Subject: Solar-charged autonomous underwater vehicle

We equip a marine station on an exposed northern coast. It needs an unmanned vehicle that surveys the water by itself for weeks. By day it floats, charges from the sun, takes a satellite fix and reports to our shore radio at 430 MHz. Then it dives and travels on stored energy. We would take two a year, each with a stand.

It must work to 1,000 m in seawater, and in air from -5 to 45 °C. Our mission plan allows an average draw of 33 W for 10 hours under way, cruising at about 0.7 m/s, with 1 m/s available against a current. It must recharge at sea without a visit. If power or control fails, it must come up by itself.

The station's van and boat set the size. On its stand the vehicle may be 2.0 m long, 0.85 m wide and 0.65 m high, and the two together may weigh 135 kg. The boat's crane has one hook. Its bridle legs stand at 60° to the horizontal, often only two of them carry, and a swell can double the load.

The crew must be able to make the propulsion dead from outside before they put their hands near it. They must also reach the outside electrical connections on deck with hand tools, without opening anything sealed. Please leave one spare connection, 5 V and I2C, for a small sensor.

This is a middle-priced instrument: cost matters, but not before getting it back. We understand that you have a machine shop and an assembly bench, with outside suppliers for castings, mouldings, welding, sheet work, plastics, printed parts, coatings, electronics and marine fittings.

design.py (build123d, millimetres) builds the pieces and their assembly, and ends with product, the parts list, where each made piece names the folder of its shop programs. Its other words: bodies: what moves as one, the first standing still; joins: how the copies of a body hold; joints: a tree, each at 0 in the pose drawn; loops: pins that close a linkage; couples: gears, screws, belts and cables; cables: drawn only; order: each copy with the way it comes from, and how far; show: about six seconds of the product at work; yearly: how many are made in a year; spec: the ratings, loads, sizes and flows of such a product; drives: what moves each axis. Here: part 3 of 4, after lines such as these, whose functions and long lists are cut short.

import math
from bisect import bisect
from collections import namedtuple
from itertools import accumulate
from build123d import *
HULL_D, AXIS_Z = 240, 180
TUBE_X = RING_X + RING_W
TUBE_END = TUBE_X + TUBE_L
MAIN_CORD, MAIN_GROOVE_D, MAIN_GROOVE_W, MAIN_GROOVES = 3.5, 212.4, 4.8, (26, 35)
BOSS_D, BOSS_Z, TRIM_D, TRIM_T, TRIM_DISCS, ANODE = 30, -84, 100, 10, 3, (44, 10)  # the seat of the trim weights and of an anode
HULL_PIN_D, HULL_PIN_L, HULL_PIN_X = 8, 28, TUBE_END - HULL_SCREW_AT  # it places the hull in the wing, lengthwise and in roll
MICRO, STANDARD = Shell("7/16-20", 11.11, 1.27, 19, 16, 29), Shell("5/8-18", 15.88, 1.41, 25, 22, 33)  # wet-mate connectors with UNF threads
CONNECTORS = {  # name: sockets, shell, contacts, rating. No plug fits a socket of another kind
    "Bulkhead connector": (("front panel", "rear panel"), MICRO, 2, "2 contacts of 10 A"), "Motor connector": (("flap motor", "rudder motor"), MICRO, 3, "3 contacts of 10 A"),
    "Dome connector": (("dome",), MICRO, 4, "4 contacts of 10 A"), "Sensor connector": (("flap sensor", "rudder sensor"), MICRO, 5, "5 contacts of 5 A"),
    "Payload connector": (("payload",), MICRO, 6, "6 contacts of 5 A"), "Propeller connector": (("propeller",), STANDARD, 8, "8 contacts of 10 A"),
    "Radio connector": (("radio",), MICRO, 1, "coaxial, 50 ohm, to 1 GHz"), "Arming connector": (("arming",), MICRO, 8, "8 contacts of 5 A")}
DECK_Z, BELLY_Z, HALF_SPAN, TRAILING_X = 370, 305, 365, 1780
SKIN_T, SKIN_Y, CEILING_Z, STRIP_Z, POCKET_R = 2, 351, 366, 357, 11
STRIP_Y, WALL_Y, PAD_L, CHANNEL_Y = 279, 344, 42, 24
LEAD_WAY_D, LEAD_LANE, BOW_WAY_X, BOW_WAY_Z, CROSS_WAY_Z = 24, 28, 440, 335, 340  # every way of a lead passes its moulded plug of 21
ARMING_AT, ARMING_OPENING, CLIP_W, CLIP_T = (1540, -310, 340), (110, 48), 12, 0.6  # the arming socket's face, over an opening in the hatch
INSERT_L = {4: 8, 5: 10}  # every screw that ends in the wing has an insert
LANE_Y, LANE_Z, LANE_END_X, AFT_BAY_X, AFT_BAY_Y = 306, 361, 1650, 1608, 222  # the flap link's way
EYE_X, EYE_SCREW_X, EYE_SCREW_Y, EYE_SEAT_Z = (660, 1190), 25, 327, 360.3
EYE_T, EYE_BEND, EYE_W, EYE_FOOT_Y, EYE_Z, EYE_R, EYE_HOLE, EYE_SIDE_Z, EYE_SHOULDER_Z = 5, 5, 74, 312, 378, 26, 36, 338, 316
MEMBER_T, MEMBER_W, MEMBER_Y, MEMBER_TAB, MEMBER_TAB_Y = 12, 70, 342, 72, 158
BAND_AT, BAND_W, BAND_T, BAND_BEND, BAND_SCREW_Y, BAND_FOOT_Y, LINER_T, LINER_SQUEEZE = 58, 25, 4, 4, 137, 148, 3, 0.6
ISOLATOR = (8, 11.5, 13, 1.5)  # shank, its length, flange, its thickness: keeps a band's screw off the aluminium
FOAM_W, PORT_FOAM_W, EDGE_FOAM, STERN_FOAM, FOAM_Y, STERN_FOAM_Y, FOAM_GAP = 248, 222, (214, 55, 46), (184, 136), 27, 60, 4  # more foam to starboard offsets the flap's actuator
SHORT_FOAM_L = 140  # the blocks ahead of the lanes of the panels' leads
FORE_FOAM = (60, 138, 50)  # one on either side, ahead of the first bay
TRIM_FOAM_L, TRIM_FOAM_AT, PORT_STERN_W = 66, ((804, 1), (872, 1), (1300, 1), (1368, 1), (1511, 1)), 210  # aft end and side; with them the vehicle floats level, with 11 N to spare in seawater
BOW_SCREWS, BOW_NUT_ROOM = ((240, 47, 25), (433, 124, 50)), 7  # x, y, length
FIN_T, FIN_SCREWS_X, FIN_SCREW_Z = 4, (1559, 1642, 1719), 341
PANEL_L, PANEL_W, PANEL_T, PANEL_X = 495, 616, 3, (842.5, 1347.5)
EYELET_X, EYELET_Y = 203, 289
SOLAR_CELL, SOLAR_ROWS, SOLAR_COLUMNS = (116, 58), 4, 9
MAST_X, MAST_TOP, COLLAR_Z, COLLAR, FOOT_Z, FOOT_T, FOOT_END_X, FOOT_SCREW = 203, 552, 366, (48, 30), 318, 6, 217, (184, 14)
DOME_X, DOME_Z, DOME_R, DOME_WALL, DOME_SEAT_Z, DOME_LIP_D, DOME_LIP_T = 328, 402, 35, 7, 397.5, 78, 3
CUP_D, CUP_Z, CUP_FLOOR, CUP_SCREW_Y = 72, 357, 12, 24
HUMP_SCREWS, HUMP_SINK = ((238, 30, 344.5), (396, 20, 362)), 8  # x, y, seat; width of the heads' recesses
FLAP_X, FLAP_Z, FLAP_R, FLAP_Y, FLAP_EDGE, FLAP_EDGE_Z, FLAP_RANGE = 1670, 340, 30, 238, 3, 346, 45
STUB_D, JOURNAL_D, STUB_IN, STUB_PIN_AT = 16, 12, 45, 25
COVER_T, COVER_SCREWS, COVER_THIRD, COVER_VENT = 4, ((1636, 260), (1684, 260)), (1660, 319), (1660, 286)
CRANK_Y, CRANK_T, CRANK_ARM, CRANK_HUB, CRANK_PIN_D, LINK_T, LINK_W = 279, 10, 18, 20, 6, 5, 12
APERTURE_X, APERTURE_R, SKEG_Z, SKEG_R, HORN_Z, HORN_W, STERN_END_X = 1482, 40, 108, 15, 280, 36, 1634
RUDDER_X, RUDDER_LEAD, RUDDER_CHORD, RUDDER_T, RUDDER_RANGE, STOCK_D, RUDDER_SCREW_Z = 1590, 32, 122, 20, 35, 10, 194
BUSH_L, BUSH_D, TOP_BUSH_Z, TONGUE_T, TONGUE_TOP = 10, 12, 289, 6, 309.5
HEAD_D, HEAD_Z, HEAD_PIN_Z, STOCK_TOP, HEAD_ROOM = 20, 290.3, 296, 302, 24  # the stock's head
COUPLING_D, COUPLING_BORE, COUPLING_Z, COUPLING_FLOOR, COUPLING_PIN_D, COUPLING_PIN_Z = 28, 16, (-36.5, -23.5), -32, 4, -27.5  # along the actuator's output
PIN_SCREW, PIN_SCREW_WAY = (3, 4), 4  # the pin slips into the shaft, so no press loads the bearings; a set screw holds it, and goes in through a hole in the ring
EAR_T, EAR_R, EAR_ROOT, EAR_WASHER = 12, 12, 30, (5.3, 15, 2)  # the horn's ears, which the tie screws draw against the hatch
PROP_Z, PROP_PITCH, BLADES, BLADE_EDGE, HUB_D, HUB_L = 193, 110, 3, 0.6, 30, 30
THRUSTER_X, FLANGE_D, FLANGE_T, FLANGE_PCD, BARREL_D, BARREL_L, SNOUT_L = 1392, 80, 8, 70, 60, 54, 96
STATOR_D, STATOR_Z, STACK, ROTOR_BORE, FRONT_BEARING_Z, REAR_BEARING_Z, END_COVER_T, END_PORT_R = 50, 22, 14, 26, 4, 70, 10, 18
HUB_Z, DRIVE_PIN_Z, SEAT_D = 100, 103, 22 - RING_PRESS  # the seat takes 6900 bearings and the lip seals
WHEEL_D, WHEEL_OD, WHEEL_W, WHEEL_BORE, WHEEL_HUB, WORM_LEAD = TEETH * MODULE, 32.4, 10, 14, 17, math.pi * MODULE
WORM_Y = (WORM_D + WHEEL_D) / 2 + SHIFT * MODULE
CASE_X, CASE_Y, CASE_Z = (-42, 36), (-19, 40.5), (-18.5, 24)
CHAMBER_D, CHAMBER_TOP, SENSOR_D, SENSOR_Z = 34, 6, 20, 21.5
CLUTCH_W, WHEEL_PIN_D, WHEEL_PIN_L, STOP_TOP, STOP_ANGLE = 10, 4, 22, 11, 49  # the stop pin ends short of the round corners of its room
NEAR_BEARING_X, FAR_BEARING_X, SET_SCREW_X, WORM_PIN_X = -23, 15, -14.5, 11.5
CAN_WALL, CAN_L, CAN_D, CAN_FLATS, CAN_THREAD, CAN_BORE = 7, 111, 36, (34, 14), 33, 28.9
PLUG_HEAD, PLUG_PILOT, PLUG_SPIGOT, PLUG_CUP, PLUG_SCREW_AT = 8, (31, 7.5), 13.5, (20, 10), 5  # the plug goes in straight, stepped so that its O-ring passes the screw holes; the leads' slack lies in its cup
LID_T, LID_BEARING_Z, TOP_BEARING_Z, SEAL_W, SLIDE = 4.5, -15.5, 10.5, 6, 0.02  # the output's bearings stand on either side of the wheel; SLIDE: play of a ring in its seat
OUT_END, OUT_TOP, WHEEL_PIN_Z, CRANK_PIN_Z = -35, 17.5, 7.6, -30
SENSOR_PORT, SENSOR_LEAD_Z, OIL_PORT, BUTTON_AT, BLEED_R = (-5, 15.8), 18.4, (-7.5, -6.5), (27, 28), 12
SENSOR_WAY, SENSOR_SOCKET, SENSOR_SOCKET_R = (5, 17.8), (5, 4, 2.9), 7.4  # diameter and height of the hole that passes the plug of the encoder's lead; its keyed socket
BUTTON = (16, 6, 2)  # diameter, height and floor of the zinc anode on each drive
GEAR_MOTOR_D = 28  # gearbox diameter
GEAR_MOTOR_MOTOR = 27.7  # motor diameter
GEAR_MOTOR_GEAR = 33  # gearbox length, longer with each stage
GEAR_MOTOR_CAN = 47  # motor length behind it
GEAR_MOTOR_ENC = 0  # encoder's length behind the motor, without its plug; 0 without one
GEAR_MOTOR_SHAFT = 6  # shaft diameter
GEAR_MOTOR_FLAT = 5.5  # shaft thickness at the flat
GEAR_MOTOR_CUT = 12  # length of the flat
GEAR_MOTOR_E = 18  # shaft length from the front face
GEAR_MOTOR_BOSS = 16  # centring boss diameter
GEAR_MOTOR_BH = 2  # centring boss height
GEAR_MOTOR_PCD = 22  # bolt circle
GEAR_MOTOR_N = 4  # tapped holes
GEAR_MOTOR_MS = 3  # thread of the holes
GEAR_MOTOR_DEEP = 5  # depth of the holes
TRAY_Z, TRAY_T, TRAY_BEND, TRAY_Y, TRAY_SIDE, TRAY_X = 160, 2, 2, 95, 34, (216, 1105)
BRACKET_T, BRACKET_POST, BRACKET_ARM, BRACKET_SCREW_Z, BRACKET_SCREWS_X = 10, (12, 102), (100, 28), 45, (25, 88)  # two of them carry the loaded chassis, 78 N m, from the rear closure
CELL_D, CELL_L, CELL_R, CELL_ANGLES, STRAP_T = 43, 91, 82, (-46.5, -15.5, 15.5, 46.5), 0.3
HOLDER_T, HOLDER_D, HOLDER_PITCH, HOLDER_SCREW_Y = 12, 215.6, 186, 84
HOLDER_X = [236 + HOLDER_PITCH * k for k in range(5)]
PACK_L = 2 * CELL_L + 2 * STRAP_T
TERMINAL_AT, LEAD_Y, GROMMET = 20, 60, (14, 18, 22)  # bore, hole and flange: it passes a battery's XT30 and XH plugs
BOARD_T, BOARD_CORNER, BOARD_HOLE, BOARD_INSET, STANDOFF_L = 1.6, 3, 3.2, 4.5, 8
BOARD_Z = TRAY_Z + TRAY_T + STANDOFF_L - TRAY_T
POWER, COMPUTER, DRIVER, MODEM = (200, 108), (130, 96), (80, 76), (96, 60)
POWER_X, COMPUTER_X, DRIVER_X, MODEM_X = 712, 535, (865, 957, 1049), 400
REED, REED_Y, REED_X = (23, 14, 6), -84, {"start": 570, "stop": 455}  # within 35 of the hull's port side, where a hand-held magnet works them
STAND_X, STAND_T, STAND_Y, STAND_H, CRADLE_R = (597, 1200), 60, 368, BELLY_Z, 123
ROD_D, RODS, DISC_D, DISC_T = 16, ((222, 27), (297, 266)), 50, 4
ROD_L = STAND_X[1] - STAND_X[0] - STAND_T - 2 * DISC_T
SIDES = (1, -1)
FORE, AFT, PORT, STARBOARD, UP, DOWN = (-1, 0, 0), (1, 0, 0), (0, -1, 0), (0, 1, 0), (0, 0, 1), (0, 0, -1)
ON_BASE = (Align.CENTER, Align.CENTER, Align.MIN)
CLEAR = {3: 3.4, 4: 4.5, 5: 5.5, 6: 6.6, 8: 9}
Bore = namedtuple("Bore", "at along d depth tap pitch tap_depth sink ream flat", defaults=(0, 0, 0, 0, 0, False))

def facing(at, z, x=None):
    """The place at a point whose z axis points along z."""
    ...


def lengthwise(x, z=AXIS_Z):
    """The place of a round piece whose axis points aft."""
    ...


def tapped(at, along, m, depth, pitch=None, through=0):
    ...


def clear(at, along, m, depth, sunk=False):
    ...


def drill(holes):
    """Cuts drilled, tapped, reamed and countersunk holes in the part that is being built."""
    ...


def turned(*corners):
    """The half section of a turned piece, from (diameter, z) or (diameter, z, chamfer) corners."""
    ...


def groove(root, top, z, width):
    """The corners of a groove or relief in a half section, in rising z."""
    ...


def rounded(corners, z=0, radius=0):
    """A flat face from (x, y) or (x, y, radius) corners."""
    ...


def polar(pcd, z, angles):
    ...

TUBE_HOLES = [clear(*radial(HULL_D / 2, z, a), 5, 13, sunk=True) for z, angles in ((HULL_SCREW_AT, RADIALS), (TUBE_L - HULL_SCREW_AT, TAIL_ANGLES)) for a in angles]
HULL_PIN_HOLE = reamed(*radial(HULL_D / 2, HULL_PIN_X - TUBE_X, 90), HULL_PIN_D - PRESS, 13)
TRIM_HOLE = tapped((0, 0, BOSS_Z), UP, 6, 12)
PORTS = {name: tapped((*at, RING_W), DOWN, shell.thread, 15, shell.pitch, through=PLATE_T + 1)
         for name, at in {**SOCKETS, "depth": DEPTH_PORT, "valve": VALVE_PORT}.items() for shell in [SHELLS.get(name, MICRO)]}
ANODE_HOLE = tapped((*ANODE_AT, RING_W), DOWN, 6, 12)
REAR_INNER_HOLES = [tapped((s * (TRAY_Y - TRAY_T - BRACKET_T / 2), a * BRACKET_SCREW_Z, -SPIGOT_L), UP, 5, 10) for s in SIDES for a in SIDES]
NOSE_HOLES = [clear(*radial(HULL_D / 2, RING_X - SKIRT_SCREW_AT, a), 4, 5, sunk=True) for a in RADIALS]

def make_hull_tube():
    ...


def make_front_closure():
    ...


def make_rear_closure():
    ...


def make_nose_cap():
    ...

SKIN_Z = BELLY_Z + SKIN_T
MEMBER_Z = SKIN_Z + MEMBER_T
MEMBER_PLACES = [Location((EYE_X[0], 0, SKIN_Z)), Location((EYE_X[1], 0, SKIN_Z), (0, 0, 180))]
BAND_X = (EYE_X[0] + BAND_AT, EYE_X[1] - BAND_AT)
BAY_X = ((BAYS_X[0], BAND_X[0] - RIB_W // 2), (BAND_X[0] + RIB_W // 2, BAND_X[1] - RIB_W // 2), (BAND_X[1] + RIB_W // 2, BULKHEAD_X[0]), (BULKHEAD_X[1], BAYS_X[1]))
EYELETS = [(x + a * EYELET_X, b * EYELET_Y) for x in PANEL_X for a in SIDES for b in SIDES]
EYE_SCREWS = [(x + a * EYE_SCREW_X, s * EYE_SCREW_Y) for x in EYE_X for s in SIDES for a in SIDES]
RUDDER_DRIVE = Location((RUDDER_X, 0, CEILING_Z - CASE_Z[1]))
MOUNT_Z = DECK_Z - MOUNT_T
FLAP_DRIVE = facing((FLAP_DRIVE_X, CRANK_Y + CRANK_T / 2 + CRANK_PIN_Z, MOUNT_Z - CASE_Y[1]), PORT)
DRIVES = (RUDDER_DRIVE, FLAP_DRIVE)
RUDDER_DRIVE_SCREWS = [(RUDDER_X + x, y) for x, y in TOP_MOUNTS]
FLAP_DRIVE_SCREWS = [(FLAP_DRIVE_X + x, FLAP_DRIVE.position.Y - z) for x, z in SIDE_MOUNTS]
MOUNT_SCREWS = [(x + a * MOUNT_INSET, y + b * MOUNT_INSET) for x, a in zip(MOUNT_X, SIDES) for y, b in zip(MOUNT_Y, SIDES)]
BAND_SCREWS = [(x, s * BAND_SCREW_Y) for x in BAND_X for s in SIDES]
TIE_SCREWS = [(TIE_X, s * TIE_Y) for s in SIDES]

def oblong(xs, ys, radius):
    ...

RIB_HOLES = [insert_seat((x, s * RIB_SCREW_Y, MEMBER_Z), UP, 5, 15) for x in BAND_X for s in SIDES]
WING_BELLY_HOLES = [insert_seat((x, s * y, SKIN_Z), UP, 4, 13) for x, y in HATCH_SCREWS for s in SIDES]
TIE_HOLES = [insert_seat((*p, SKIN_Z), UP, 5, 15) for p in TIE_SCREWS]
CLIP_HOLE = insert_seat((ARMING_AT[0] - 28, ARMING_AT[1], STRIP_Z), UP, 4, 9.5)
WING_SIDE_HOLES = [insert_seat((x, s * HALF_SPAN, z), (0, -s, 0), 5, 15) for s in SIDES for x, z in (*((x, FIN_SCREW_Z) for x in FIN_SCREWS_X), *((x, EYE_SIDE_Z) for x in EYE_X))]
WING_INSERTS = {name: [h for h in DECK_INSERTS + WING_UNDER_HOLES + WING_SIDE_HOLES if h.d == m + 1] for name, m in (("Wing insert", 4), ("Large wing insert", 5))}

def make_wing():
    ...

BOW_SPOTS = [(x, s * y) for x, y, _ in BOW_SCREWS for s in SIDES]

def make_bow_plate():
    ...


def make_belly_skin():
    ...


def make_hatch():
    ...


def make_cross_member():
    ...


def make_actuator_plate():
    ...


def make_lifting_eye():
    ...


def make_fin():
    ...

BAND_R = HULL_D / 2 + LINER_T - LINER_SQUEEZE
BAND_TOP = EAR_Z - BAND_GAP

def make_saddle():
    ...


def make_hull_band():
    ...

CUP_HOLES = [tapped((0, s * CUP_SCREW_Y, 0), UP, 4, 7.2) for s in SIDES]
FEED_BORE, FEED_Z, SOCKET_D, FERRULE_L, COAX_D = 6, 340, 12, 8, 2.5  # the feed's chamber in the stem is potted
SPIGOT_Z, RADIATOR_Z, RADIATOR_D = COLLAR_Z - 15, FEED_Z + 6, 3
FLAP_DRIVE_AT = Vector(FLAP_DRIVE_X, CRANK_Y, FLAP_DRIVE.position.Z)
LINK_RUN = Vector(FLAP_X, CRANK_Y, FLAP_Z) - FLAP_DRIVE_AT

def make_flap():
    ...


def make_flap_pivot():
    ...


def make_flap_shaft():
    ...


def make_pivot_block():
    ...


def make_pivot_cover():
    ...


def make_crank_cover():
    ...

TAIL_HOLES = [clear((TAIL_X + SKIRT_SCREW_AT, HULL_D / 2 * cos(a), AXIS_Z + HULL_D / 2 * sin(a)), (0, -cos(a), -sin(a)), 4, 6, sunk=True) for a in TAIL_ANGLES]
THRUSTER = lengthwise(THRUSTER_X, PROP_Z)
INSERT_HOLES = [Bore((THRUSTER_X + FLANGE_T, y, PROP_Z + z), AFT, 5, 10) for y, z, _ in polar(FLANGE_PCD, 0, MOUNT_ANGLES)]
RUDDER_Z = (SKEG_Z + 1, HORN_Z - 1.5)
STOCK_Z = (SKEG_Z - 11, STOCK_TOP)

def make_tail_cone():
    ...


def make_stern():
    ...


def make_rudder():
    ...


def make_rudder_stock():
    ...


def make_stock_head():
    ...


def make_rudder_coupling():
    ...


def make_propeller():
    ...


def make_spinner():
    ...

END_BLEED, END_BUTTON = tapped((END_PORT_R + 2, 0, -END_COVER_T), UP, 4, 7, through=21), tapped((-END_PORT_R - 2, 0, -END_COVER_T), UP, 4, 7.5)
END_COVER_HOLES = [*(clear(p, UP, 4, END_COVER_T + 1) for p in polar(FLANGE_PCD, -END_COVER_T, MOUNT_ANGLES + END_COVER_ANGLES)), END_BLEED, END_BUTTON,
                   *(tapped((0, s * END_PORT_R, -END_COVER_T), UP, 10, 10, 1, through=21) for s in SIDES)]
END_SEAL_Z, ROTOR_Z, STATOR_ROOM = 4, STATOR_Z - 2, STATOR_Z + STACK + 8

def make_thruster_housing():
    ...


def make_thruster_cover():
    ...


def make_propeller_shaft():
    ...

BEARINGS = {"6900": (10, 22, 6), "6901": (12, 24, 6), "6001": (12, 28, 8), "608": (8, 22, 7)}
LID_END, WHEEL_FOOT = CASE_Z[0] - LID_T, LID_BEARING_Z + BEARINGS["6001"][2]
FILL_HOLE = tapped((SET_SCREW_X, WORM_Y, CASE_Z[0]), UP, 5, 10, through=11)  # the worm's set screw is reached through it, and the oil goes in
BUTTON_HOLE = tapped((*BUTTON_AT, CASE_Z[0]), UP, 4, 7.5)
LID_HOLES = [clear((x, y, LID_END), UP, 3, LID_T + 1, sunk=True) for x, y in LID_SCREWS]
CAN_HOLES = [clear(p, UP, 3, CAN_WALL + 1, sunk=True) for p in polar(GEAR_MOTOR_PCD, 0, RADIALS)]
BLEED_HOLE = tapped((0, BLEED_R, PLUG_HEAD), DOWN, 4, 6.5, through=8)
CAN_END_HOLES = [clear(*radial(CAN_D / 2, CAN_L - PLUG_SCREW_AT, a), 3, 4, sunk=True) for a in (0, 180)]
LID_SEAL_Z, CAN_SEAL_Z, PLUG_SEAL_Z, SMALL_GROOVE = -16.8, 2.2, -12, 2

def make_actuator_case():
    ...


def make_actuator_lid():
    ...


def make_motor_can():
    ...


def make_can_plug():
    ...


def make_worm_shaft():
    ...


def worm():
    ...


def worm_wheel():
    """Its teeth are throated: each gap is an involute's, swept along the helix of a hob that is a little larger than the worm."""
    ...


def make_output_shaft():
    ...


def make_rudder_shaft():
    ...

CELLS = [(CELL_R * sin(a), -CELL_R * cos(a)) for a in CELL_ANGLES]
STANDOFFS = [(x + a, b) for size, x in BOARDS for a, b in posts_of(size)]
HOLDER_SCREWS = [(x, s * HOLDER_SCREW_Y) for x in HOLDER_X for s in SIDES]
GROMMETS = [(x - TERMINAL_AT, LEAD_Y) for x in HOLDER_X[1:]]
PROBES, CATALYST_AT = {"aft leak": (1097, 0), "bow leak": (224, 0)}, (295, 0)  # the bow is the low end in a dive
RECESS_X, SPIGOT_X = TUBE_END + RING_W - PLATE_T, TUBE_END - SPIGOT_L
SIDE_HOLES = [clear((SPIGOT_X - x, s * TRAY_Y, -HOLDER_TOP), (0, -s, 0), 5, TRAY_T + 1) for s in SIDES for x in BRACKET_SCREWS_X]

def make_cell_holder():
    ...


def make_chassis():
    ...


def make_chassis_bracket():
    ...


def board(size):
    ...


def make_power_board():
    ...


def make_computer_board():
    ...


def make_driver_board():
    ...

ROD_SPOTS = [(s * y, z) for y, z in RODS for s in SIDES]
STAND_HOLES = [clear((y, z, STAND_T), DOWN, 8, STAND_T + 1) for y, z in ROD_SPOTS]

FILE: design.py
ROD_HOLES = [tapped((0, 0, 0), UP, 8, 25), tapped((0, 0, ROD_L), DOWN, 8, 25)]


def stand_plan():
    step, dip = STAND_H - EYE_T - 1, STAND_H - 15  # they clear the lifting eyes' feet and nuts
    half = [(STAND_Y, 0, 3), (STAND_Y, step, 3), (EYE_SCREW_Y + 22, step, 4), (EYE_SCREW_Y + 12, dip, 12), (EYE_SCREW_Y - 14, dip, 12), (EYE_SCREW_Y - 30, STAND_H, 4), (CRADLE_R, STAND_H, 6), (CRADLE_R, AXIS_Z - CRADLE_R, CRADLE_R)]
    return rounded([*half, *((-c[0], *c[1:]) for c in reversed(half))])


def make_stand_plate():
    with BuildPart() as plate:
        extrude(stand_plan(), STAND_T)
        drill(STAND_HOLES)
    return plate.part


def make_tie_rod():
    with BuildPart() as rod:
        revolve(turned((0, 0), (ROD_D, 0, 0.5), (ROD_D, ROD_L, 0.5), (0, ROD_L)), Axis.Z)
        drill(ROD_HOLES)
    return rod.part


def make_stand_disc():
    with BuildPart() as disc:
        revolve(turned((8.5, 0), (DISC_D, 0), (DISC_D, DISC_T, 1), (8.5, DISC_T)), Axis.Z)
    return disc.part


# ---------------------------------------------------------------- bought parts
PLUG_L, SLEEVE_L, CONTACT, STUD_L, GLAND_L, GLAND_THREAD, ARMING_L = 28, 12, (2, 7), 12.7, 20, 8, 50
COMPASS, OIL_PLUGS = (39, 12), {"Filling plug": (5, 6), "Bleed screw": (4, 5)}


def spun(*corners):
    with BuildPart() as part:
        revolve(turned(*corners), Axis.Z)
    return part.part


def ring(bore, outside, high):
    return spun((bore, 0), (outside, 0), (outside, high), (bore, high))


def pin(d, length):
    return spun((0, 0), (d, 0, d / 10), (d, length, d / 10), (0, length))


def compass():
    d, high = COMPASS
    return spun((0, 0), (d, 0, 0.5), (d, high, 0.5), (0, high))


def o_ring(bore, cord):
    with BuildPart() as seal:
        Torus((bore + cord) / 2, cord / 2)
    return seal.part


def screw(standard, m, length):
    across = {3: 5.5, 4: 7, 5: 8.5, 6: 10, 8: 13}[m]
    head = {"ISO4762": [(m, 0), (across, 0), (across, m, m / 10), (0, m)], "ISO10642": [(m, -0.62 * m), (2.24 * m, 0), (0, 0)], "ISO4026": [(m, 0), (0, 0)],
            "ISO7380": [(m, 0), (1.9 * m, 0), (1.9 * m, 0.55 * m), (0, 0.55 * m)]}[standard]
    with BuildPart() as part:
        revolve(turned((0, -length), (m, -length, m / 9), *head), Axis.Z)
        if standard == "ISO7380":
            fillet(part.edges().group_by(Axis.Z)[-1], 0.46 * m)
        with BuildSketch(Plane.XY.offset(head[-1][1])):
            RegularPolygon(m * {"ISO4762": 0.4, "ISO4026": 0.25}.get(standard, 0.3), 6, major_radius=False)
        extrude(amount=-0.4 * m, mode=Mode.SUBTRACT)
    return part.part


def lock_nut(m):
    across, high, total = {4: (7, 3.2, 5), 6: (10, 5.2, 7)}[m]
    with BuildPart() as nut:
        with BuildSketch():
            RegularPolygon(across / 2, 6, major_radius=False)
        extrude(amount=high)
        revolve(turned((0, high), (0.94 * across, high), (0.94 * across, total, 0.6), (0, total)), Axis.Z)
        Hole(m / 2)
    return nut.part


def inner_ring(size):
    d, outside, width = BEARINGS[size]
    middle = d + 0.32 * (outside - d)
    return spun((d, 0, 0.3), (middle, 0), (middle, width), (d, width, 0.3))


def outer_ring(size):
    d, outside, width = BEARINGS[size]
    middle = d + 0.36 * (outside - d)
    return spun((middle, 0), (outside, 0, 0.3), (outside, width, 0.3), (middle, width))


def lip_seal(d, high):
    """Its open side, with the spring, faces the oil at +z."""
    return spun((d + 3, 0), (22, 0, 0.4), (22, high, 0.4), (19.6, high), (19.6, 2), (d + 4.2, 2), (d + 4.6, high - 0.4), (d + 3, high - 0.4), (d, high - 2), (d + 2.8, 2))


def flanged_bush():
    return spun((STOCK_D + 0.06, 1 - BUSH_L), (BUSH_D, 1 - BUSH_L, 0.4), (BUSH_D, 0), (18, 0), (18, 1), (STOCK_D + 0.06, 1))


def e_clip():
    with BuildPart() as clip:
        with BuildSketch():
            Circle(5.5)
            Circle(2.5, mode=Mode.SUBTRACT)
            Rectangle(6, 4.1, align=(Align.MIN, Align.CENTER), mode=Mode.SUBTRACT)
        extrude(amount=0.7)
    return clip.part

def fitting(thread, reach, across, high, *body, bore=0):
    """A screw-in unit: its thread points to -z, and its hexagon and body stand on z = 0."""
    with BuildPart() as unit:
        with BuildSketch():
            RegularPolygon(across / 2, 6, major_radius=False)
        extrude(amount=high)
        revolve(turned((0, -reach), (thread, -reach, 0.6), (thread, high), *body, (0, body[-1][1])), Axis.Z)
        if bore:
            Hole(bore / 2)
    return unit.part


def penetrator(cable_d):
    return fitting(10, GLAND_THREAD, 14, 6, (12, 6), (12, GLAND_L, 2), bore=cable_d)


def compensator():
    with BuildPart() as unit:
        add(fitting(10, GLAND_THREAD, 14, 5, (12, 5), (12, 8), (23, 8, 1), (23, 60, 1.5)))
        drill([Bore((0, 0, 60), DOWN, 5, 3, flat=True)])  # the sea reaches the piston here
    return unit.part


def contacts(name):
    _, shell, count, _ = CONNECTORS[name]
    return polar(shell.sleeve * 0.6 if count > 1 else 0, 0, [320 * k / count for k in range(count)])  # the wide gap keys them


def socket(name):
    shell = CONNECTORS[name][1]
    with BuildPart() as unit:
        add(fitting(shell.thread, STUD_L, shell.across, 9, (shell.sleeve, 9), (shell.sleeve, shell.length, 0.8)))
        drill([Bore((x, y, shell.length), DOWN, CONTACT[0], CONTACT[1] + 1, flat=True) for x, y, _ in contacts(name)])
    return unit.part


def cable_plug(name):
    sleeve = CONNECTORS[name][1].sleeve
    with BuildPart() as unit:
        revolve(turned((0, 0), (sleeve, 0), (sleeve, -SLEEVE_L), (sleeve + 5, -SLEEVE_L, 0.8), (sleeve + 5, 14, 1), (sleeve - 2, 14), (9, PLUG_L), (0, PLUG_L)), Axis.Z)
        with Locations(*contacts(name)):
            Cylinder(CONTACT[0] / 2, CONTACT[1], align=(Align.CENTER, Align.CENTER, Align.MAX))
    return unit.part


def arming_socket():
    """An in-line socket, moulded on its lead; its face is at z = 0."""
    with BuildPart() as unit:
        revolve(turned((0, -ARMING_L), (9, -ARMING_L), (MICRO.sleeve, 14 - ARMING_L), (MICRO.sleeve, 0, 0.8), (0, 0)), Axis.Z)
        drill([Bore(p, DOWN, CONTACT[0], CONTACT[1] + 1, flat=True) for p in contacts("Arming connector")])
    return unit.part


def spring_clip():
    """Its jaws are drawn a little closer than the socket that they grip."""
    reach, bore, neck = STRIP_Z - ARMING_AT[2], MICRO.sleeve / 2 - 0.04, 5
    with BuildPart() as clip:
        with BuildSketch(Plane.YZ):
            for wall, mode in ((CLIP_T, Mode.ADD), (0, Mode.SUBTRACT)):
                add(oblong((-neck - wall, neck + wall), (CLIP_T - wall, reach), 0), mode=mode)
                with Locations((0, reach)):
                    Circle(bore + wall, mode=mode)
            add(oblong((-bore - 1, bore + 1), (reach + 4, 2 * reach), 0), mode=Mode.SUBTRACT)
        extrude(amount=CLIP_W / 2, both=True)
        drill([clear((0, 0, 0), UP, 4, CLIP_T)._replace(flat=True)])
    return clip.part


def button_anode():
    d, high, floor = BUTTON
    return spun((CLEAR[4], 0), (d, 0), (d, high, 1), (7.6, high), (7.6, floor), (CLEAR[4], floor))


def insert(m):
    return spun((m, -INSERT_L[m]), (m + 1, -INSERT_L[m]), (m + 1, 0), (m, 0))


def tolerance_ring():
    """A ring of waves, which it takes 9 N m to turn in the wheel's bore."""
    inner, outer, waves = JOURNAL_D / 2 - 0.02, WHEEL_BORE / 2 + 0.03, 14
    with BuildPart() as spring:
        revolve(turned((2 * inner, 0), (2 * inner + 0.6, 0), (2 * inner + 0.6, 1), (2 * outer, 2), (2 * outer, CLUTCH_W - 2), (2 * inner + 0.6, CLUTCH_W - 1), (2 * inner + 0.6, CLUTCH_W), (2 * inner, CLUTCH_W)), Axis.Z)
        with PolarLocations(outer + 0.2, waves):
            Cylinder(0.9, CLUTCH_W, align=ON_BASE, mode=Mode.SUBTRACT)
    return spring.part


def screen_ferrule():
    with BuildPart() as ferrule:
        revolve(turned((COAX_D, -FERRULE_L), (FEED_BORE + 0.03, -FERRULE_L, 0.3), (FEED_BORE + 0.03, 0), (COAX_D, 0)), Axis.Z)
        Box(FEED_BORE, 1.5, 3 * FERRULE_L, align=(Align.MIN, Align.CENTER, Align.CENTER), mode=Mode.SUBTRACT)
    return ferrule.part


def feed_potting():
    """It fills the stem round the cable's end, the ferrule and the radiator's foot."""
    foot, joint, top = (z - FEED_Z for z in (FOOT_Z, RADIATOR_Z, SPIGOT_Z))
    with BuildPart() as resin:
        revolve(turned((COAX_D, foot), (FEED_BORE - 0.04, foot), (FEED_BORE - 0.04, 0), (SOCKET_D - 0.04, 0), (SOCKET_D - 0.04, top), (RADIATOR_D, top), (RADIATOR_D, joint), (COAX_D, joint)), Axis.Z)
        add(screen_ferrule(), mode=Mode.SUBTRACT)
    return resin.part


def make_gear_motor_gearbox():
    with BuildPart() as box:
        with Locations((0, 0, -GEAR_MOTOR_GEAR / 2)):
            Cylinder(GEAR_MOTOR_D / 2, GEAR_MOTOR_GEAR)
        chamfer(box.edges(), 0.4)
        with BuildSketch(Plane.XY.offset(-GEAR_MOTOR_DEEP - 1), Plane.XY.offset(2 - GEAR_MOTOR_GEAR)):
            Circle(GEAR_MOTOR_D / 2)
            Circle(GEAR_MOTOR_D / 2 - 0.4, mode=Mode.SUBTRACT)
        extrude(amount=0.5, mode=Mode.SUBTRACT)  # joints of front cover, ring gear and motor flange
        with Locations((0, 0, GEAR_MOTOR_BH / 2)):
            Cylinder(GEAR_MOTOR_BOSS / 2, GEAR_MOTOR_BH)
        with PolarLocations(GEAR_MOTOR_PCD / 2, GEAR_MOTOR_N, 45):
            Cylinder(GEAR_MOTOR_MS / 2, 2 * GEAR_MOTOR_DEEP, mode=Mode.SUBTRACT)
        Cylinder(GEAR_MOTOR_SHAFT / 2 + 0.1, 2 * GEAR_MOTOR_DEEP, mode=Mode.SUBTRACT)
    return box.part


def make_gear_motor_motor():
    end = -GEAR_MOTOR_GEAR - GEAR_MOTOR_CAN
    with BuildPart() as motor:
        with Locations((0, 0, end + GEAR_MOTOR_CAN / 2)):
            Cylinder(GEAR_MOTOR_MOTOR / 2, GEAR_MOTOR_CAN)
        fillet(motor.edges().group_by(Axis.Z)[0], GEAR_MOTOR_MOTOR * 0.03)
        with Locations((0, 0, end + GEAR_MOTOR_CAN * 0.45)):
            Cylinder(GEAR_MOTOR_MOTOR / 2 + 0.08, GEAR_MOTOR_CAN * 0.6)  # flux ring rolled round the can
        if GEAR_MOTOR_ENC:
            with Locations((0, 0, end - GEAR_MOTOR_ENC / 2)):
                Cylinder(GEAR_MOTOR_MOTOR * 0.45, GEAR_MOTOR_ENC)  # encoder under its cap
            with Locations((0, -GEAR_MOTOR_MOTOR * 0.2, end - GEAR_MOTOR_ENC - 2)):
                Box(15, 5, 5)  # six-way plug
            with Locations((0, -GEAR_MOTOR_MOTOR * 0.2, end - GEAR_MOTOR_ENC - 3)):
                Box(13, 3.6, 4, mode=Mode.SUBTRACT)
        else:
            with Locations((0, 0, end - 1)):
                Cylinder(GEAR_MOTOR_MOTOR * 0.16, 2)  # rear bearing
            with Locations((GEAR_MOTOR_MOTOR * 0.33, 0, end - 2.5), (-GEAR_MOTOR_MOTOR * 0.33, 0, end - 2.5)):
                Box(0.5, GEAR_MOTOR_MOTOR * 0.09, 7)  # terminals
    return motor.part


def make_gear_motor_shaft():
    with BuildPart() as shaft:
        with Locations((0, 0, (GEAR_MOTOR_E - GEAR_MOTOR_DEEP) / 2)):
            Cylinder(GEAR_MOTOR_SHAFT / 2, GEAR_MOTOR_E + GEAR_MOTOR_DEEP)
        chamfer(shaft.edges().group_by(Axis.Z)[-1], 0.4)
        with Locations((GEAR_MOTOR_FLAT, 0, GEAR_MOTOR_E - GEAR_MOTOR_CUT / 2)):
            Box(GEAR_MOTOR_SHAFT, GEAR_MOTOR_SHAFT, GEAR_MOTOR_CUT, mode=Mode.SUBTRACT)  # the flat
    return shaft.part


def angle_sensor():
    with BuildPart() as sensor:
        Cylinder(SENSOR_D / 2, BOARD_T, align=ON_BASE)
        with Locations((0, 0, BOARD_T)):
            Box(5, 6, 1.6, align=ON_BASE)
        with Locations((0, SENSOR_SOCKET_R, BOARD_T)):
            Box(*SENSOR_SOCKET, align=ON_BASE)
    return sensor.part


def stator_stack():
    with BuildPart() as stack:
        revolve(turned((35, 0), (STATOR_D, 0), (STATOR_D, STACK), (35, STACK)), Axis.Z)
        with PolarLocations(17.5, 18):
            Box(2.4, 1.2, 3 * STACK, mode=Mode.SUBTRACT)  # slot mouths
    return stack.part


def stator_windings():
    with BuildPart() as windings:
        for z in (-4, STACK):
            revolve(turned((37.6, z, 1), (45.6, z, 1), (45.6, z + 4, 1), (37.6, z + 4, 1)), Axis.Z)
        revolve(turned((36, -5.2), (45, -5.2), (45, -4), (36, -4)), Axis.Z)  # the Hall sensors' board
    return windings.part


def rotor():
    with BuildPart() as magnets:
        revolve(turned((ROTOR_BORE, 0), (33.8, 0), (33.8, STACK + 4), (ROTOR_BORE, STACK + 4)), Axis.Z)
        with PolarLocations(16.9, 20):
            Box(4, 0.5, 4 * STACK, mode=Mode.SUBTRACT)  # between the magnets
    return magnets.part


def battery():
    """Eight cells in series, two long and four abreast, with their straps and a terminal block."""
    cell = [(0, 0), (CELL_D, 0, 1), (CELL_D, CELL_L - 1.5, 1), (16, CELL_L - 1.5), (16, CELL_L), (0, CELL_L)]
    with BuildPart() as pack:
        for k, (y, z) in enumerate(CELLS):
            for row in (0, 1):
                add(Solid.revolve(turned(*cell), 360, Axis.Z).moved(facing((y, z, STRAP_T + CELL_L * (row + k % 2)), DOWN if k % 2 else UP)))
        for k, (a, b) in enumerate(zip(CELLS, CELLS[1:])):
            with BuildSketch(Plane.XY.offset(0 if k % 2 == 0 else PACK_L - STRAP_T)):
                SlotCenterPoint(((a[0] + b[0]) / 2, (a[1] + b[1]) / 2), b, 12)
            extrude(amount=STRAP_T)
        with Locations((LEAD_Y, CELLS[-1][1] + CELL_D / 2 + 2, (PACK_L + HOLDER_PITCH) / 2 - TERMINAL_AT)):
            Box(16, 10, 14)
    return pack.part


def module(size, *parts):
    """A bought board with its larger parts, each (x, y, length, width, height)."""
    with BuildPart() as unit:
        add(board(size))
        for x, y, length, width, high in parts:
            with Locations((x, y, BOARD_T)):
                Box(length, width, high, align=ON_BASE)
    return unit.part


def slab(length, width, high):
    with BuildPart() as block:
        Box(length, width, high, align=ON_BASE)
    return block.part


def panel_backing():
    with BuildPart() as backing:
        with BuildSketch():
            RectangleRounded(PANEL_L, PANEL_W, 10)
            with GridLocations(2 * EYELET_X, 2 * EYELET_Y, 2, 2):
                Circle(3.5, mode=Mode.SUBTRACT)
        extrude(amount=PANEL_T - 0.4)
    return backing.part


def panel_cells():
    with BuildPart() as cells:
        with GridLocations(*SOLAR_CELL, SOLAR_ROWS, SOLAR_COLUMNS):
            Box(SOLAR_CELL[0] - 0.6, SOLAR_CELL[1] - 0.6, 0.3, align=ON_BASE)
    return cells.part


def panel_ribbons():
    with BuildPart() as ribbons:
        with GridLocations(SOLAR_CELL[0] / 2, 0, 2 * SOLAR_ROWS, 1):
            Box(2, SOLAR_CELL[1] * SOLAR_COLUMNS, 0.15, align=ON_BASE)
    return ribbons.part


def junction_box():
    with BuildPart() as box:
        Box(62, 32, 5, align=ON_BASE)
        Box(40, 28, 14, align=ON_BASE)
        fillet(box.edges().group_by(Axis.Z)[-1], 2)
    return box.part


def band_liner():
    with BuildPart() as liner:
        revolve(turned((2 * (BAND_R - LINER_T), -BAND_W / 2), (2 * BAND_R, -BAND_W / 2), (2 * BAND_R, BAND_W / 2), (2 * (BAND_R - LINER_T), BAND_W / 2)), Axis.Z, -180)
    return liner.part


def satellite_antenna():
    with BuildPart() as antenna:
        Cylinder(24, 24, align=ON_BASE)
        fillet(antenna.edges().group_by(Axis.Z)[-1], 18)
    return antenna.part


# ---------------------------------------------------------------- where the fasteners and repeated pieces stand
def shifted(place, z):
    return place * Location((0, 0, z))


def heads(place, holes, proud=0.0):
    """Where screws stand in holes of a placed piece."""
    return [place * facing(Vector(h.at) - Vector(h.along) * proud, -Vector(h.along)) for h in holes]


def upright(spots, z, way=UP):
    return [facing((p[0], p[1], z), way) for p in spots]


def in_drives(*places):
    return [drive * place for drive in DRIVES for place in places]


HERE, WASHER_T = Location(), 1.6
TUBE, REAR, NOSE = lengthwise(TUBE_X), lengthwise(TUBE_END), lengthwise(0)
WORM = facing((0, WORM_Y, 0), AFT, DOWN)
CAN = facing((NEAR_BEARING_X, WORM_Y, 0), FORE, STARBOARD)
MOTOR = shifted(WORM, NEAR_BEARING_X - CAN_WALL)
FLAP = Location((FLAP_X, 0, FLAP_Z))
STUBS = [facing((FLAP_X, s * FLAP_Y, FLAP_Z), (0, s, 0), UP) for s in SIDES]
CRANKS = [facing(at + Vector(0, CRANK_T, 0), PORT) for at in (FLAP_DRIVE_AT, FLAP_DRIVE_AT + LINK_RUN)]
CRANK_PINS = [facing((p.position.X, CRANK_Y + CRANK_T, p.position.Z + CRANK_ARM), STARBOARD, UP) for p in CRANKS]
EYES = [Location((x, s * HALF_SPAN, BELLY_Z), (0, 0, 90 - 90 * s)) for x in EYE_X for s in SIDES]
CUP, FEED = Location((DOME_X, 0, CUP_Z)), Location((MAST_X, 0, FEED_Z))
CAN_PLUG = shifted(CAN, CAN_L)
BRACKETS = [facing((SPIGOT_X, y, AXIS_Z), PORT) for y in (TRAY_Y - TRAY_T, TRAY_T + BRACKET_T - TRAY_Y)]
ARMING = facing(ARMING_AT, AFT)
SHAFT_BEARINGS = [*in_drives(Location((0, 0, TOP_BEARING_Z))), shifted(THRUSTER, FRONT_BEARING_Z), shifted(THRUSTER, REAR_BEARING_Z)]
BUTTONS = [*in_drives(*heads(HERE, [BUTTON_HOLE])), *heads(THRUSTER, [END_BUTTON])]
BAND_FOOT_Z, BAND_HEAD_Z = AXIS_Z + BAND_TOP - BAND_T, MEMBER_Z + ISOLATOR[3] + WASHER_T
DECK_TOP, BOARD_TOP = TRAY_Z + TRAY_T, BOARD_Z + BOARD_T
ROD_ENDS = [facing((x, y, z), way) for x, way in ((STAND_X[0] + STAND_T, AFT), (STAND_X[1], FORE), (STAND_X[0], FORE), (STAND_X[1] + STAND_T, AFT)) for y, z in ROD_SPOTS]
BLOCK_L = [x1 - x0 - 2 * FOAM_GAP for x0, x1 in BAY_X]
FOAM_T, DEEP_FOAM_T = CEILING_Z - MEMBER_Z, CEILING_Z - SKIN_Z - 1  # over a cross member, and clear of them
FOAM = {  # name: size, the aft inner corner of each block, and the ceiling that it hangs on
    "Bow buoyancy block": ((BLOCK_L[0], FOAM_W, FOAM_T), [(BAY_X[0][1] - FOAM_GAP, FOAM_Y)], CEILING_Z),
    "Fore buoyancy block": (FORE_FOAM, [(BAY_X[0][0], s * FOAM_Y) for s in SIDES], 358),
    "Short buoyancy block": ((SHORT_FOAM_L, FOAM_W, DEEP_FOAM_T), [(BAY_X[1][0] + FOAM_GAP + SHORT_FOAM_L, FOAM_Y)], CEILING_Z),
    "Long buoyancy block": ((BLOCK_L[1] - SHORT_FOAM_L - LEAD_LANE, FOAM_W, DEEP_FOAM_T), [(BAY_X[1][1] - FOAM_GAP, FOAM_Y)], CEILING_Z),
    "Port buoyancy block": ((BLOCK_L[1], PORT_FOAM_W, DEEP_FOAM_T), [(BAY_X[1][1] - FOAM_GAP, -FOAM_Y)], CEILING_Z),
    "Edge buoyancy block": (EDGE_FOAM, [(BAY_X[1][1] - FOAM_GAP, s * (STRIP_Y + FOAM_GAP)) for s in SIDES], STRIP_Z),
    "Trim buoyancy block": ((TRIM_FOAM_L, *EDGE_FOAM[1:]), [(x, s * (STRIP_Y + FOAM_GAP)) for x, s in TRIM_FOAM_AT], STRIP_Z),
    "Buoyancy block": ((BLOCK_L[2], FOAM_W, FOAM_T), [(BAY_X[2][1] - FOAM_GAP, FOAM_Y)], CEILING_Z),
    "Port short buoyancy block": ((SHORT_FOAM_L, FOAM_W, FOAM_T), [(BAY_X[2][0] + FOAM_GAP + SHORT_FOAM_L, -FOAM_Y)], CEILING_Z),
    "Narrow buoyancy block": ((BLOCK_L[2] - SHORT_FOAM_L - LEAD_LANE, FOAM_W, DEEP_FOAM_T), [(BAY_X[2][1] - FOAM_GAP, -FOAM_Y)], CEILING_Z),
    "Stern buoyancy block": ((*STERN_FOAM, DEEP_FOAM_T), [(AFT_BAY_X - 6, STERN_FOAM_Y)], CEILING_Z),
    "Port stern buoyancy block": ((STERN_FOAM[0], PORT_STERN_W, DEEP_FOAM_T), [(AFT_BAY_X - 6, -STERN_FOAM_Y)], CEILING_Z),
}

# Screws in metal, and the threads of can, stem and spinner, go in with thread lock; screws in or near ABS, which it would craze, have a nylon patch.
# Hull closures and drives each carry a zinc anode, whose screw goes in dry; in the antenna housing and the mast's foot the thread lock seals the whole thread from the sea.
SCREWS = {  # name: standard, thread, length, places
    "Hull screw": ("ISO10642", 5, 16, heads(TUBE, TUBE_HOLES, -0.2)),
    "Fairing screw, thread lock": ("ISO10642", 4, 12, [*heads(NOSE, NOSE_HOLES, -0.12), *heads(HERE, TAIL_HOLES, -0.12)]),
    "Trim screw": ("ISO4762", 6, TRIM_DISCS * TRIM_T + 20, heads(TUBE, [TRIM_HOLE], TRIM_DISCS * TRIM_T + ANODE[1])),
    "Chassis screw, thread lock": ("ISO7380", 5, 12, heads(Location((0, 0, TRAY_Z)), SIDE_HOLES)),
    "Bracket screw, thread lock": ("ISO4762", 5, 20, heads(REAR, REAR_INNER_HOLES, BRACKET_POST[0])),
    "Anode screw": ("ISO4762", 6, 20, heads(REAR, [ANODE_HOLE], ANODE[1])),
    "Drive anode screw": ("ISO4762", 4, 8, [shifted(p, BUTTON[2]) for p in BUTTONS]),
    "Holder screw": ("ISO7380", 4, 12, upright(HOLDER_SCREWS, DECK_TOP)),
    "Board screw": ("ISO4762", 3, 6, upright(STANDOFFS, BOARD_TOP)),
    "Thruster cover screw": ("ISO4762", 4, 16, heads(THRUSTER, END_COVER_HOLES[3:6])),
    "Thruster screw": ("ISO4762", 4, 25, heads(THRUSTER, END_COVER_HOLES[:3])),
    "Rudder screw, thread lock": ("ISO10642", 4, 14, [facing((RUDDER_X, RUDDER_T / 2 + 0.08, RUDDER_SCREW_Z), STARBOARD)]),
    "Motor screw": ("ISO10642", 3, 10, in_drives(*heads(CAN, CAN_HOLES, -0.09))),
    "Plug screw": ("ISO10642", 3, 8, in_drives(*heads(CAN, CAN_END_HOLES, -0.09))),
    "Worm set screw": ("ISO4026", 4, 5, in_drives(WORM * facing((GEAR_MOTOR_FLAT - GEAR_MOTOR_SHAFT / 2 + 5, 0, SET_SCREW_X), AFT))),
    "Coupling set screw, thread lock": ("ISO4026", *PIN_SCREW, [RUDDER_DRIVE * facing((COUPLING_PIN_D / 2 + PIN_SCREW[1], 0, COUPLING_PIN_Z), AFT)]),
    "Lid screw": ("ISO10642", 3, 10, in_drives(*heads(HERE, LID_HOLES, -0.09))),
    "Actuator screw": ("ISO10642", 4, 10, upright(RUDDER_DRIVE_SCREWS + FLAP_DRIVE_SCREWS, DECK_Z - 0.12)),
    "Plate screw": ("ISO10642", 4, 12, upright(MOUNT_SCREWS, DECK_Z - 0.12)),
    "Rib screw": ("ISO10642", 5, 25, heads(HERE, RIB_HOLES, MEMBER_T - 0.2)),
    "Eye screw": ("ISO4762", 6, 70, upright(EYE_SCREWS, EYE_SEAT_Z + WASHER_T)),
    "Side screw": ("ISO7380", 5, 16, [facing((h.at[0], h.at[1] - h.along[1] * (FIN_T if h.at[2] == FIN_SCREW_Z else EYE_T), h.at[2]), -Vector(h.along)) for h in WING_SIDE_HOLES]),
    "Pivot screw": ("ISO10642", 4, 50, upright([(x, s * y) for s in SIDES for x, y in COVER_SCREWS], DECK_Z - 0.12)),
    "Cover screw": ("ISO10642", 4, 12, upright([COVER_THIRD], DECK_Z - 0.12)),
    "Horn screw": ("ISO4762", 5, 25, heads(HERE, TIE_HOLES, SKIN_T + EAR_T + EAR_WASHER[2])),
    "Clip screw": ("ISO7380", 4, 8, heads(HERE, [CLIP_HOLE], CLIP_T)),
    "Hatch screw": ("ISO7380", 4, 12, heads(HERE, WING_BELLY_HOLES, SKIN_T)),
    **{name: ("ISO4762", 4, length, upright([(x, y), (x, -y)], BELLY_Z - BOW_NUT_ROOM + length)) for name, (x, y, length) in zip(("Bow tip screw", "Bow screw"), BOW_SCREWS)},
    **{name: ("ISO4762", 4, length, upright([(x, y), (x, -y)], seat)) for name, length, (x, y, seat) in zip(("Dome fairing screw", "Dome fairing tail screw"), (25, 20), HUMP_SCREWS)},
    "Housing screw": ("ISO4762", 4, 12, heads(CUP, CUP_HOLES, 6)),
    "Foot screw": ("ISO7380", 4, 16, upright([(FOOT_SCREW[0], s * FOOT_SCREW[1]) for s in SIDES], FOOT_Z + FOOT_T)),
    "Panel screw": ("ISO7380", 5, 16, upright(EYELETS, DECK_Z + PANEL_T + 0.6)),
    "Band screw": ("ISO4762", 6, 45, upright(BAND_SCREWS, BAND_HEAD_Z)),
    "Stand screw": ("ISO4762", 8, 90, [shifted(p, DISC_T) for p in ROD_ENDS[8:]]),
}


def screws(name):
    standard, m, length, places = SCREWS[name]
    return each(screw(standard, m, length), places)


def inserts(name):
    return each(insert(WING_INSERTS[name][0].d - 1), [shifted(p, -0.8 if h.at[2] % 1 else 0) for h in WING_INSERTS[name] for p in heads(HERE, [h])])  # sunk where the deck slopes


def sockets(name):
    return each(socket(name), heads(REAR, [PORTS[port] for port in CONNECTORS[name][0]]))


def plugs(name):
    return each(cable_plug(name), heads(REAR, [PORTS[port] for port in CONNECTORS[name][0]], CONNECTORS[name][1].length))


def foam(name):
    (length, width, high), corners, ceiling = FOAM[name]
    return each(slab(length, width, high), [Location((x - length / 2, y + math.copysign(width / 2, y), ceiling - high)) for x, y in corners])


def each(piece, places):
    return [piece.moved(place) for place in places]


if __name__ == "__main__":
    assembly = Compound(children=[
        TUBE * make_hull_tube(),  # Hull tube-1
        TUBE * make_front_closure(),  # Front closure-1
        REAR * make_rear_closure(),  # Rear closure-1
        *each(o_ring(212, MAIN_CORD), [shifted(end, way * (z + MAIN_GROOVE_W / 2)) for end, way in ((TUBE, 1), (REAR, -1)) for z in MAIN_GROOVES]),  # Hull O-ring
        *screws("Hull screw"),  # Hull screw
        heads(TUBE, [HULL_PIN_HOLE], MEMBER_Z - AXIS_Z - HULL_D / 2 - HULL_PIN_L)[0] * pin(HULL_PIN_D, HULL_PIN_L),  # Hull pin-1
        *each(ring(6.6, TRIM_D, TRIM_T), [shifted(TUBE, BOSS_Z - (k + 1) * TRIM_T) for k in range(TRIM_DISCS)]),  # Trim weight
        *screws("Trim screw"),  # Trim screw
        NOSE * make_nose_cap(),  # Nose cap-1
        *screws("Fairing screw, thread lock"),  # Fairing screw, thread lock
        *sockets("Bulkhead connector"),  # Bulkhead connector
        *sockets("Motor connector"),  # Motor connector
        *sockets("Dome connector"),  # Dome connector
        *sockets("Sensor connector"),  # Sensor connector
        *sockets("Payload connector"),  # Payload connector
        *sockets("Propeller connector"),  # Propeller connector
        *sockets("Radio connector"),  # Radio connector
        *sockets("Arming connector"),  # Arming connector
        *plugs("Bulkhead connector"),  # Cable plug
        *plugs("Motor connector"),  # Motor plug
        *plugs("Dome connector"),  # Dome plug
        *plugs("Sensor connector"),  # Sensor plug
        *plugs("Payload connector"),  # Dummy plug
        *plugs("Propeller connector"),  # Propeller plug
        *plugs("Radio connector"),  # Radio plug
        *plugs("Arming connector"),  # Arming lead plug
        heads(REAR, [PORTS["depth"]])[0] * fitting(MICRO.thread, STUD_L, MICRO.across, 9, (18, 9), (18, 26, 1)),  # Depth transducer-1
        heads(REAR, [PORTS["valve"]])[0] * fitting(MICRO.thread, STUD_L, MICRO.across, 8, (16, 8), (16, 20, 2)),  # Relief and vacuum valve-1
        *each(spun((6.6, 0), (ANODE[0], 0), (*ANODE, 3), (6.6, ANODE[1])), [*heads(REAR, [ANODE_HOLE]), *heads(TUBE, [TRIM_HOLE], TRIM_DISCS * TRIM_T)]),  # Anode
        *screws("Anode screw"),  # Anode screw

        Location((0, 0, TRAY_Z)) * make_chassis(),  # Chassis-1
        *screws("Chassis screw, thread lock"),  # Chassis screw, thread lock
        *each(make_chassis_bracket(), BRACKETS),  # Chassis bracket
        *screws("Bracket screw, thread lock"),  # Bracket screw, thread lock
        *each(make_cell_holder(), [lengthwise(x) for x in HOLDER_X]),  # Cell holder
        *screws("Holder screw"),  # Holder screw
        *each(battery(), [lengthwise(x + (HOLDER_PITCH - PACK_L) / 2) for x in HOLDER_X[:-1]]),  # Battery
        *each(spun((GROMMET[0], -1.5), (GROMMET[2], -1.5), *groove(*GROMMET[1:], 0, TRAY_T), (GROMMET[2], TRAY_T + 1.5), (GROMMET[0], TRAY_T + 1.5)), upright(GROMMETS, TRAY_Z)),  # Grommet
        *each(ring(3, 4.2, STANDOFF_L), upright(STANDOFFS, TRAY_Z)),  # Standoff
        Location((POWER_X, 0, BOARD_Z)) * make_power_board(),  # Power board-1
        Location((COMPUTER_X, 0, BOARD_Z)) * make_computer_board(),  # Computer board-1

        *each(make_driver_board(), [Location((x, 0, BOARD_Z)) for x in DRIVER_X]),  # Driver board
        Location((MODEM_X, 0, BOARD_Z)) * module(MODEM, (-4, 0, 64, 40, 9), (42, 0, 6, 13, 7), (20, -25, 6, 6, 7)),  # Radio modem-1
        *screws("Board screw"),  # Board screw
        *each(spun((0, -88), (6, -88, 1), (6, -6), (8, -5), (8, 0), (12, 0), (12, 5, 1), (0, 5)), upright(PROBES.values(), DECK_TOP)),  # Leak probe
        *each(slab(*REED), [Location((x, REED_Y, DECK_TOP)) for x in REED_X.values()]),  # Reed switch
        Location((*CATALYST_AT, DECK_TOP)) * slab(70, 30, 16),  # Catalyst and desiccant-1

        make_tail_cone(),  # Tail cone-1
        make_stern(),  # Stern-1
        *each(ring(*EAR_WASHER), upright(TIE_SCREWS, BELLY_Z - EAR_T, DOWN)),  # Horn washer
        *screws("Horn screw"),  # Horn screw
        *each(spun((4, -8), (5, -8), (5, 0), (4, 0)), heads(HERE, INSERT_HOLES)),  # Insert
        THRUSTER * make_thruster_housing(),  # Thruster housing-1
        THRUSTER * make_thruster_cover(),  # Thruster cover-1
        shifted(THRUSTER, END_SEAL_Z + 1.35) * o_ring(48.5, 2),  # Thruster O-ring-1
        shifted(THRUSTER, STATOR_Z) * stator_stack(),  # Propeller motor stator-1
        shifted(THRUSTER, STATOR_Z) * stator_windings(),  # Propeller motor windings-1
        shifted(THRUSTER, ROTOR_Z) * rotor(),  # Propeller motor rotor-1
        THRUSTER * make_propeller_shaft(),  # Propeller shaft-1
        THRUSTER * facing((0, 0, SNOUT_L - 0.5), DOWN) * lip_seal(10, 7),  # Propeller shaft seal-1
        *screws("Thruster cover screw"),  # Thruster cover screw
        *screws("Thruster screw"),  # Thruster screw
        THRUSTER * facing((-10, 0, DRIVE_PIN_Z), AFT) * pin(3, 20),  # Drive pin-1
        shifted(THRUSTER, HUB_Z) * make_propeller(),  # Propeller-1
        shifted(THRUSTER, HUB_Z + HUB_L) * make_spinner(),  # Spinner-1
        Location((RUDDER_X, 0, RUDDER_Z[0])) * make_rudder(),  # Rudder-1
        Location((RUDDER_X, 0, STOCK_Z[0])) * make_rudder_stock(),  # Rudder stock-1
        Location((RUDDER_X, 0, HEAD_Z)) * make_stock_head(),  # Stock head-1
        *each(flanged_bush(), [Location((RUDDER_X, 0, z)) for z in (SKEG_Z, TOP_BUSH_Z)]),  # Rudder bush
        *screws("Rudder screw, thread lock"),  # Rudder screw, thread lock

        *each(make_actuator_case(), DRIVES),  # Actuator case
        *each(make_actuator_lid(), DRIVES),  # Actuator lid
        *screws("Lid screw"),  # Lid screw
        *each(make_motor_can(), in_drives(CAN)),  # Motor can
        *each(make_can_plug(), in_drives(CAN_PLUG)),  # Can plug
        *screws("Plug screw"),  # Plug screw
        *each(o_ring(27.5, 1.5), in_drives(shifted(CAN, CAN_SEAL_Z + 1))),  # Actuator O-ring
        *each(o_ring(31.5, 1.5), in_drives(Location((0, 0, LID_SEAL_Z + 1)))),  # Lid O-ring
        *each(o_ring(27.5, 1.5), in_drives(shifted(CAN, CAN_L + PLUG_SEAL_Z + 1))),  # Plug O-ring
        *each(make_gear_motor_motor(), in_drives(MOTOR)),  # Gear motor
        *each(make_gear_motor_gearbox(), in_drives(MOTOR)),  # Gear motor gearbox
        *each(make_gear_motor_shaft(), in_drives(MOTOR)),  # Gear motor shaft
        *screws("Motor screw"),  # Motor screw
        *each(make_worm_shaft(), in_drives(WORM)),  # Worm shaft
        *each(worm(), in_drives(WORM)),  # Worm
        *each(ring(1.8, 3, 10), in_drives(WORM * facing((-5, 0, WORM_PIN_X), AFT))),  # Worm pin
        *screws("Worm set screw"),  # Worm set screw
        *each(inner_ring("6901"), in_drives(shifted(WORM, NEAR_BEARING_X))),  # Worm bearing inner ring
        *each(outer_ring("6901"), in_drives(shifted(WORM, NEAR_BEARING_X))),  # Worm bearing outer ring
        *each(inner_ring("608"), in_drives(shifted(WORM, FAR_BEARING_X))),  # Worm end bearing inner ring
        *each(outer_ring("608"), in_drives(shifted(WORM, FAR_BEARING_X))),  # Worm end bearing outer ring
        *each(worm_wheel(), DRIVES),  # Worm wheel
        *each(tolerance_ring(), in_drives(Location((0, 0, WHEEL_FOOT)))),  # Tolerance ring
        RUDDER_DRIVE * make_rudder_shaft(),  # Rudder shaft-1
        FLAP_DRIVE * make_output_shaft(),  # Output shaft-1
        *each(inner_ring("6001"), in_drives(Location((0, 0, LID_BEARING_Z)))),  # Lid bearing inner ring
        *each(outer_ring("6001"), in_drives(Location((0, 0, LID_BEARING_Z)))),  # Lid bearing outer ring
        *each(inner_ring("6900"), SHAFT_BEARINGS),  # Shaft bearing inner ring
        *each(outer_ring("6900"), SHAFT_BEARINGS),  # Shaft bearing outer ring
        *each(lip_seal(JOURNAL_D - 0.02, SEAL_W), in_drives(Location((0, 0, LID_END + 0.5)))),  # Output shaft seal
        *each(pin(WHEEL_PIN_D, WHEEL_PIN_L), in_drives(facing((0, WHEEL_HUB / 2 - 0.5, WHEEL_PIN_Z), PORT))),  # Stop pin
        RUDDER_DRIVE * make_rudder_coupling(),  # Rudder coupling-1
        RUDDER_DRIVE * facing((0, COUPLING_D / 2, COUPLING_PIN_Z), PORT) * pin(COUPLING_PIN_D, COUPLING_D),  # Coupling pin-1
        *screws("Coupling set screw, thread lock"),  # Coupling set screw, thread lock
        *each(pin(6, 2.5), in_drives(Location((0, 0, OUT_TOP - 2.5)))),  # Sensor magnet
        *each(angle_sensor(), in_drives(facing((0, 0, SENSOR_Z), DOWN))),  # Angle encoder
        *each(penetrator(4), [*in_drives(facing((CASE_X[0], *SENSOR_PORT), FORE), shifted(CAN, CAN_L + PLUG_HEAD)), CUP * facing((0, 0, 0), DOWN)]),  # Penetrator
        heads(THRUSTER, END_COVER_HOLES)[-2] * penetrator(6),  # Thruster penetrator-1
        *each(compensator(), [*in_drives(facing((CASE_X[0], *OIL_PORT), FORE)), heads(THRUSTER, END_COVER_HOLES)[-1]]),  # Compensator
        *each(screw("ISO7380", *OIL_PLUGS["Filling plug"]), in_drives(*heads(HERE, [FILL_HOLE]))),  # Filling plug
        *each(screw("ISO7380", *OIL_PLUGS["Bleed screw"]), [*in_drives(*heads(CAN_PLUG, [BLEED_HOLE])), *heads(THRUSTER, [END_BLEED])]),  # Bleed screw
        *each(button_anode(), BUTTONS),  # Drive anode
        *screws("Drive anode screw"),  # Drive anode screw
        Location((0, 0, MOUNT_Z)) * make_actuator_plate(),  # Actuator plate-1
        *screws("Actuator screw"),  # Actuator screw
        *screws("Plate screw"),  # Plate screw

        make_wing(),  # Wing-1
        *inserts("Wing insert"),  # Wing insert
        *inserts("Large wing insert"),  # Large wing insert
        *foam("Bow buoyancy block"),  # Bow buoyancy block
        *foam("Fore buoyancy block"),  # Fore buoyancy block
        *foam("Long buoyancy block"),  # Long buoyancy block
        *foam("Port buoyancy block"),  # Port buoyancy block
        *foam("Edge buoyancy block"),  # Edge buoyancy block
        *foam("Trim buoyancy block"),  # Trim buoyancy block
        *foam("Buoyancy block"),  # Buoyancy block
        *foam("Short buoyancy block"),  # Short buoyancy block
        *foam("Port short buoyancy block"),  # Port short buoyancy block
        *foam("Narrow buoyancy block"),  # Narrow buoyancy block
        *foam("Stern buoyancy block"),  # Stern buoyancy block
        *foam("Port stern buoyancy block"),  # Port stern buoyancy block
        heads(HERE, [CLIP_HOLE])[0] * spring_clip(),  # Socket clip-1
        *screws("Clip screw"),  # Clip screw
        ARMING * arming_socket(),  # Arming socket-1
        ARMING * cable_plug("Arming connector"),  # Arming plug-1
        *each(make_cross_member(), MEMBER_PLACES),  # Cross member
        *screws("Rib screw"),  # Rib screw
        Location((0, 0, BELLY_Z)) * make_bow_plate(),  # Bow plate-1
        Location((0, 0, BELLY_Z)) * make_belly_skin(),  # Belly skin-1
        Location((0, 0, BELLY_Z)) * make_hatch(),  # Hatch-1
        *screws("Bow tip screw"),  # Bow tip screw
        *screws("Bow screw"),  # Bow screw
        *each(lock_nut(4), upright(BOW_SPOTS, BELLY_Z, DOWN)),  # Bow nut
        *screws("Hatch screw"),  # Hatch screw
        *each(make_lifting_eye(), EYES),  # Lifting eye
        *screws("Eye screw"),  # Eye screw
        *each(lock_nut(6), upright(EYE_SCREWS, BELLY_Z - EYE_T, DOWN)),  # Eye nut
        *each(make_fin(), [facing((0, y, 0), PORT) for y in (HALF_SPAN + FIN_T, -HALF_SPAN)]),  # Fin
        *screws("Side screw"),  # Side screw
        *each(make_saddle(), [lengthwise(x) for x in BAND_X]),  # Saddle
        *each(make_hull_band(), [lengthwise(x) for x in BAND_X]),  # Hull band
        *each(band_liner(), [lengthwise(x) for x in BAND_X]),  # Band liner
        *each(ring(6.4, 12, WASHER_T), [*(shifted(p, -WASHER_T) for name in ("Band screw", "Eye screw") for p in SCREWS[name][3]), *upright(BAND_SCREWS, BAND_FOOT_Z, DOWN)]),  # Washer
        *each(spun((6.2, -ISOLATOR[1]), (ISOLATOR[0], -ISOLATOR[1], 0.3), (ISOLATOR[0], 0), (ISOLATOR[2], 0), ISOLATOR[2:], (6.2, ISOLATOR[3])), upright(BAND_SCREWS, MEMBER_Z)),  # Isolating bush
        *each(lock_nut(6), upright(BAND_SCREWS, BAND_FOOT_Z - WASHER_T, DOWN)),  # Band nut
        *screws("Band screw"),  # Band screw

        FLAP * make_flap(),  # Flap-1
        STUBS[0] * make_flap_shaft(),  # Flap shaft-1
        STUBS[1] * make_flap_pivot(),  # Flap pivot-1
        *each(ring(2.4, 4, 40), [p * facing((-20, 0, -STUB_PIN_AT), AFT) for p in STUBS]),  # Flap pin
        *each(make_pivot_block(), [HERE, Location((0, -2 * COVER_SCREWS[0][1], 0))]),  # Pivot block
        Location((0, 0, DECK_Z - COVER_T)) * make_crank_cover(),  # Crank cover-1
        Location((0, 0, DECK_Z - COVER_T)) * make_pivot_cover(),  # Pivot cover-1
        *screws("Pivot screw"),  # Pivot screw
        *screws("Cover screw"),  # Cover screw
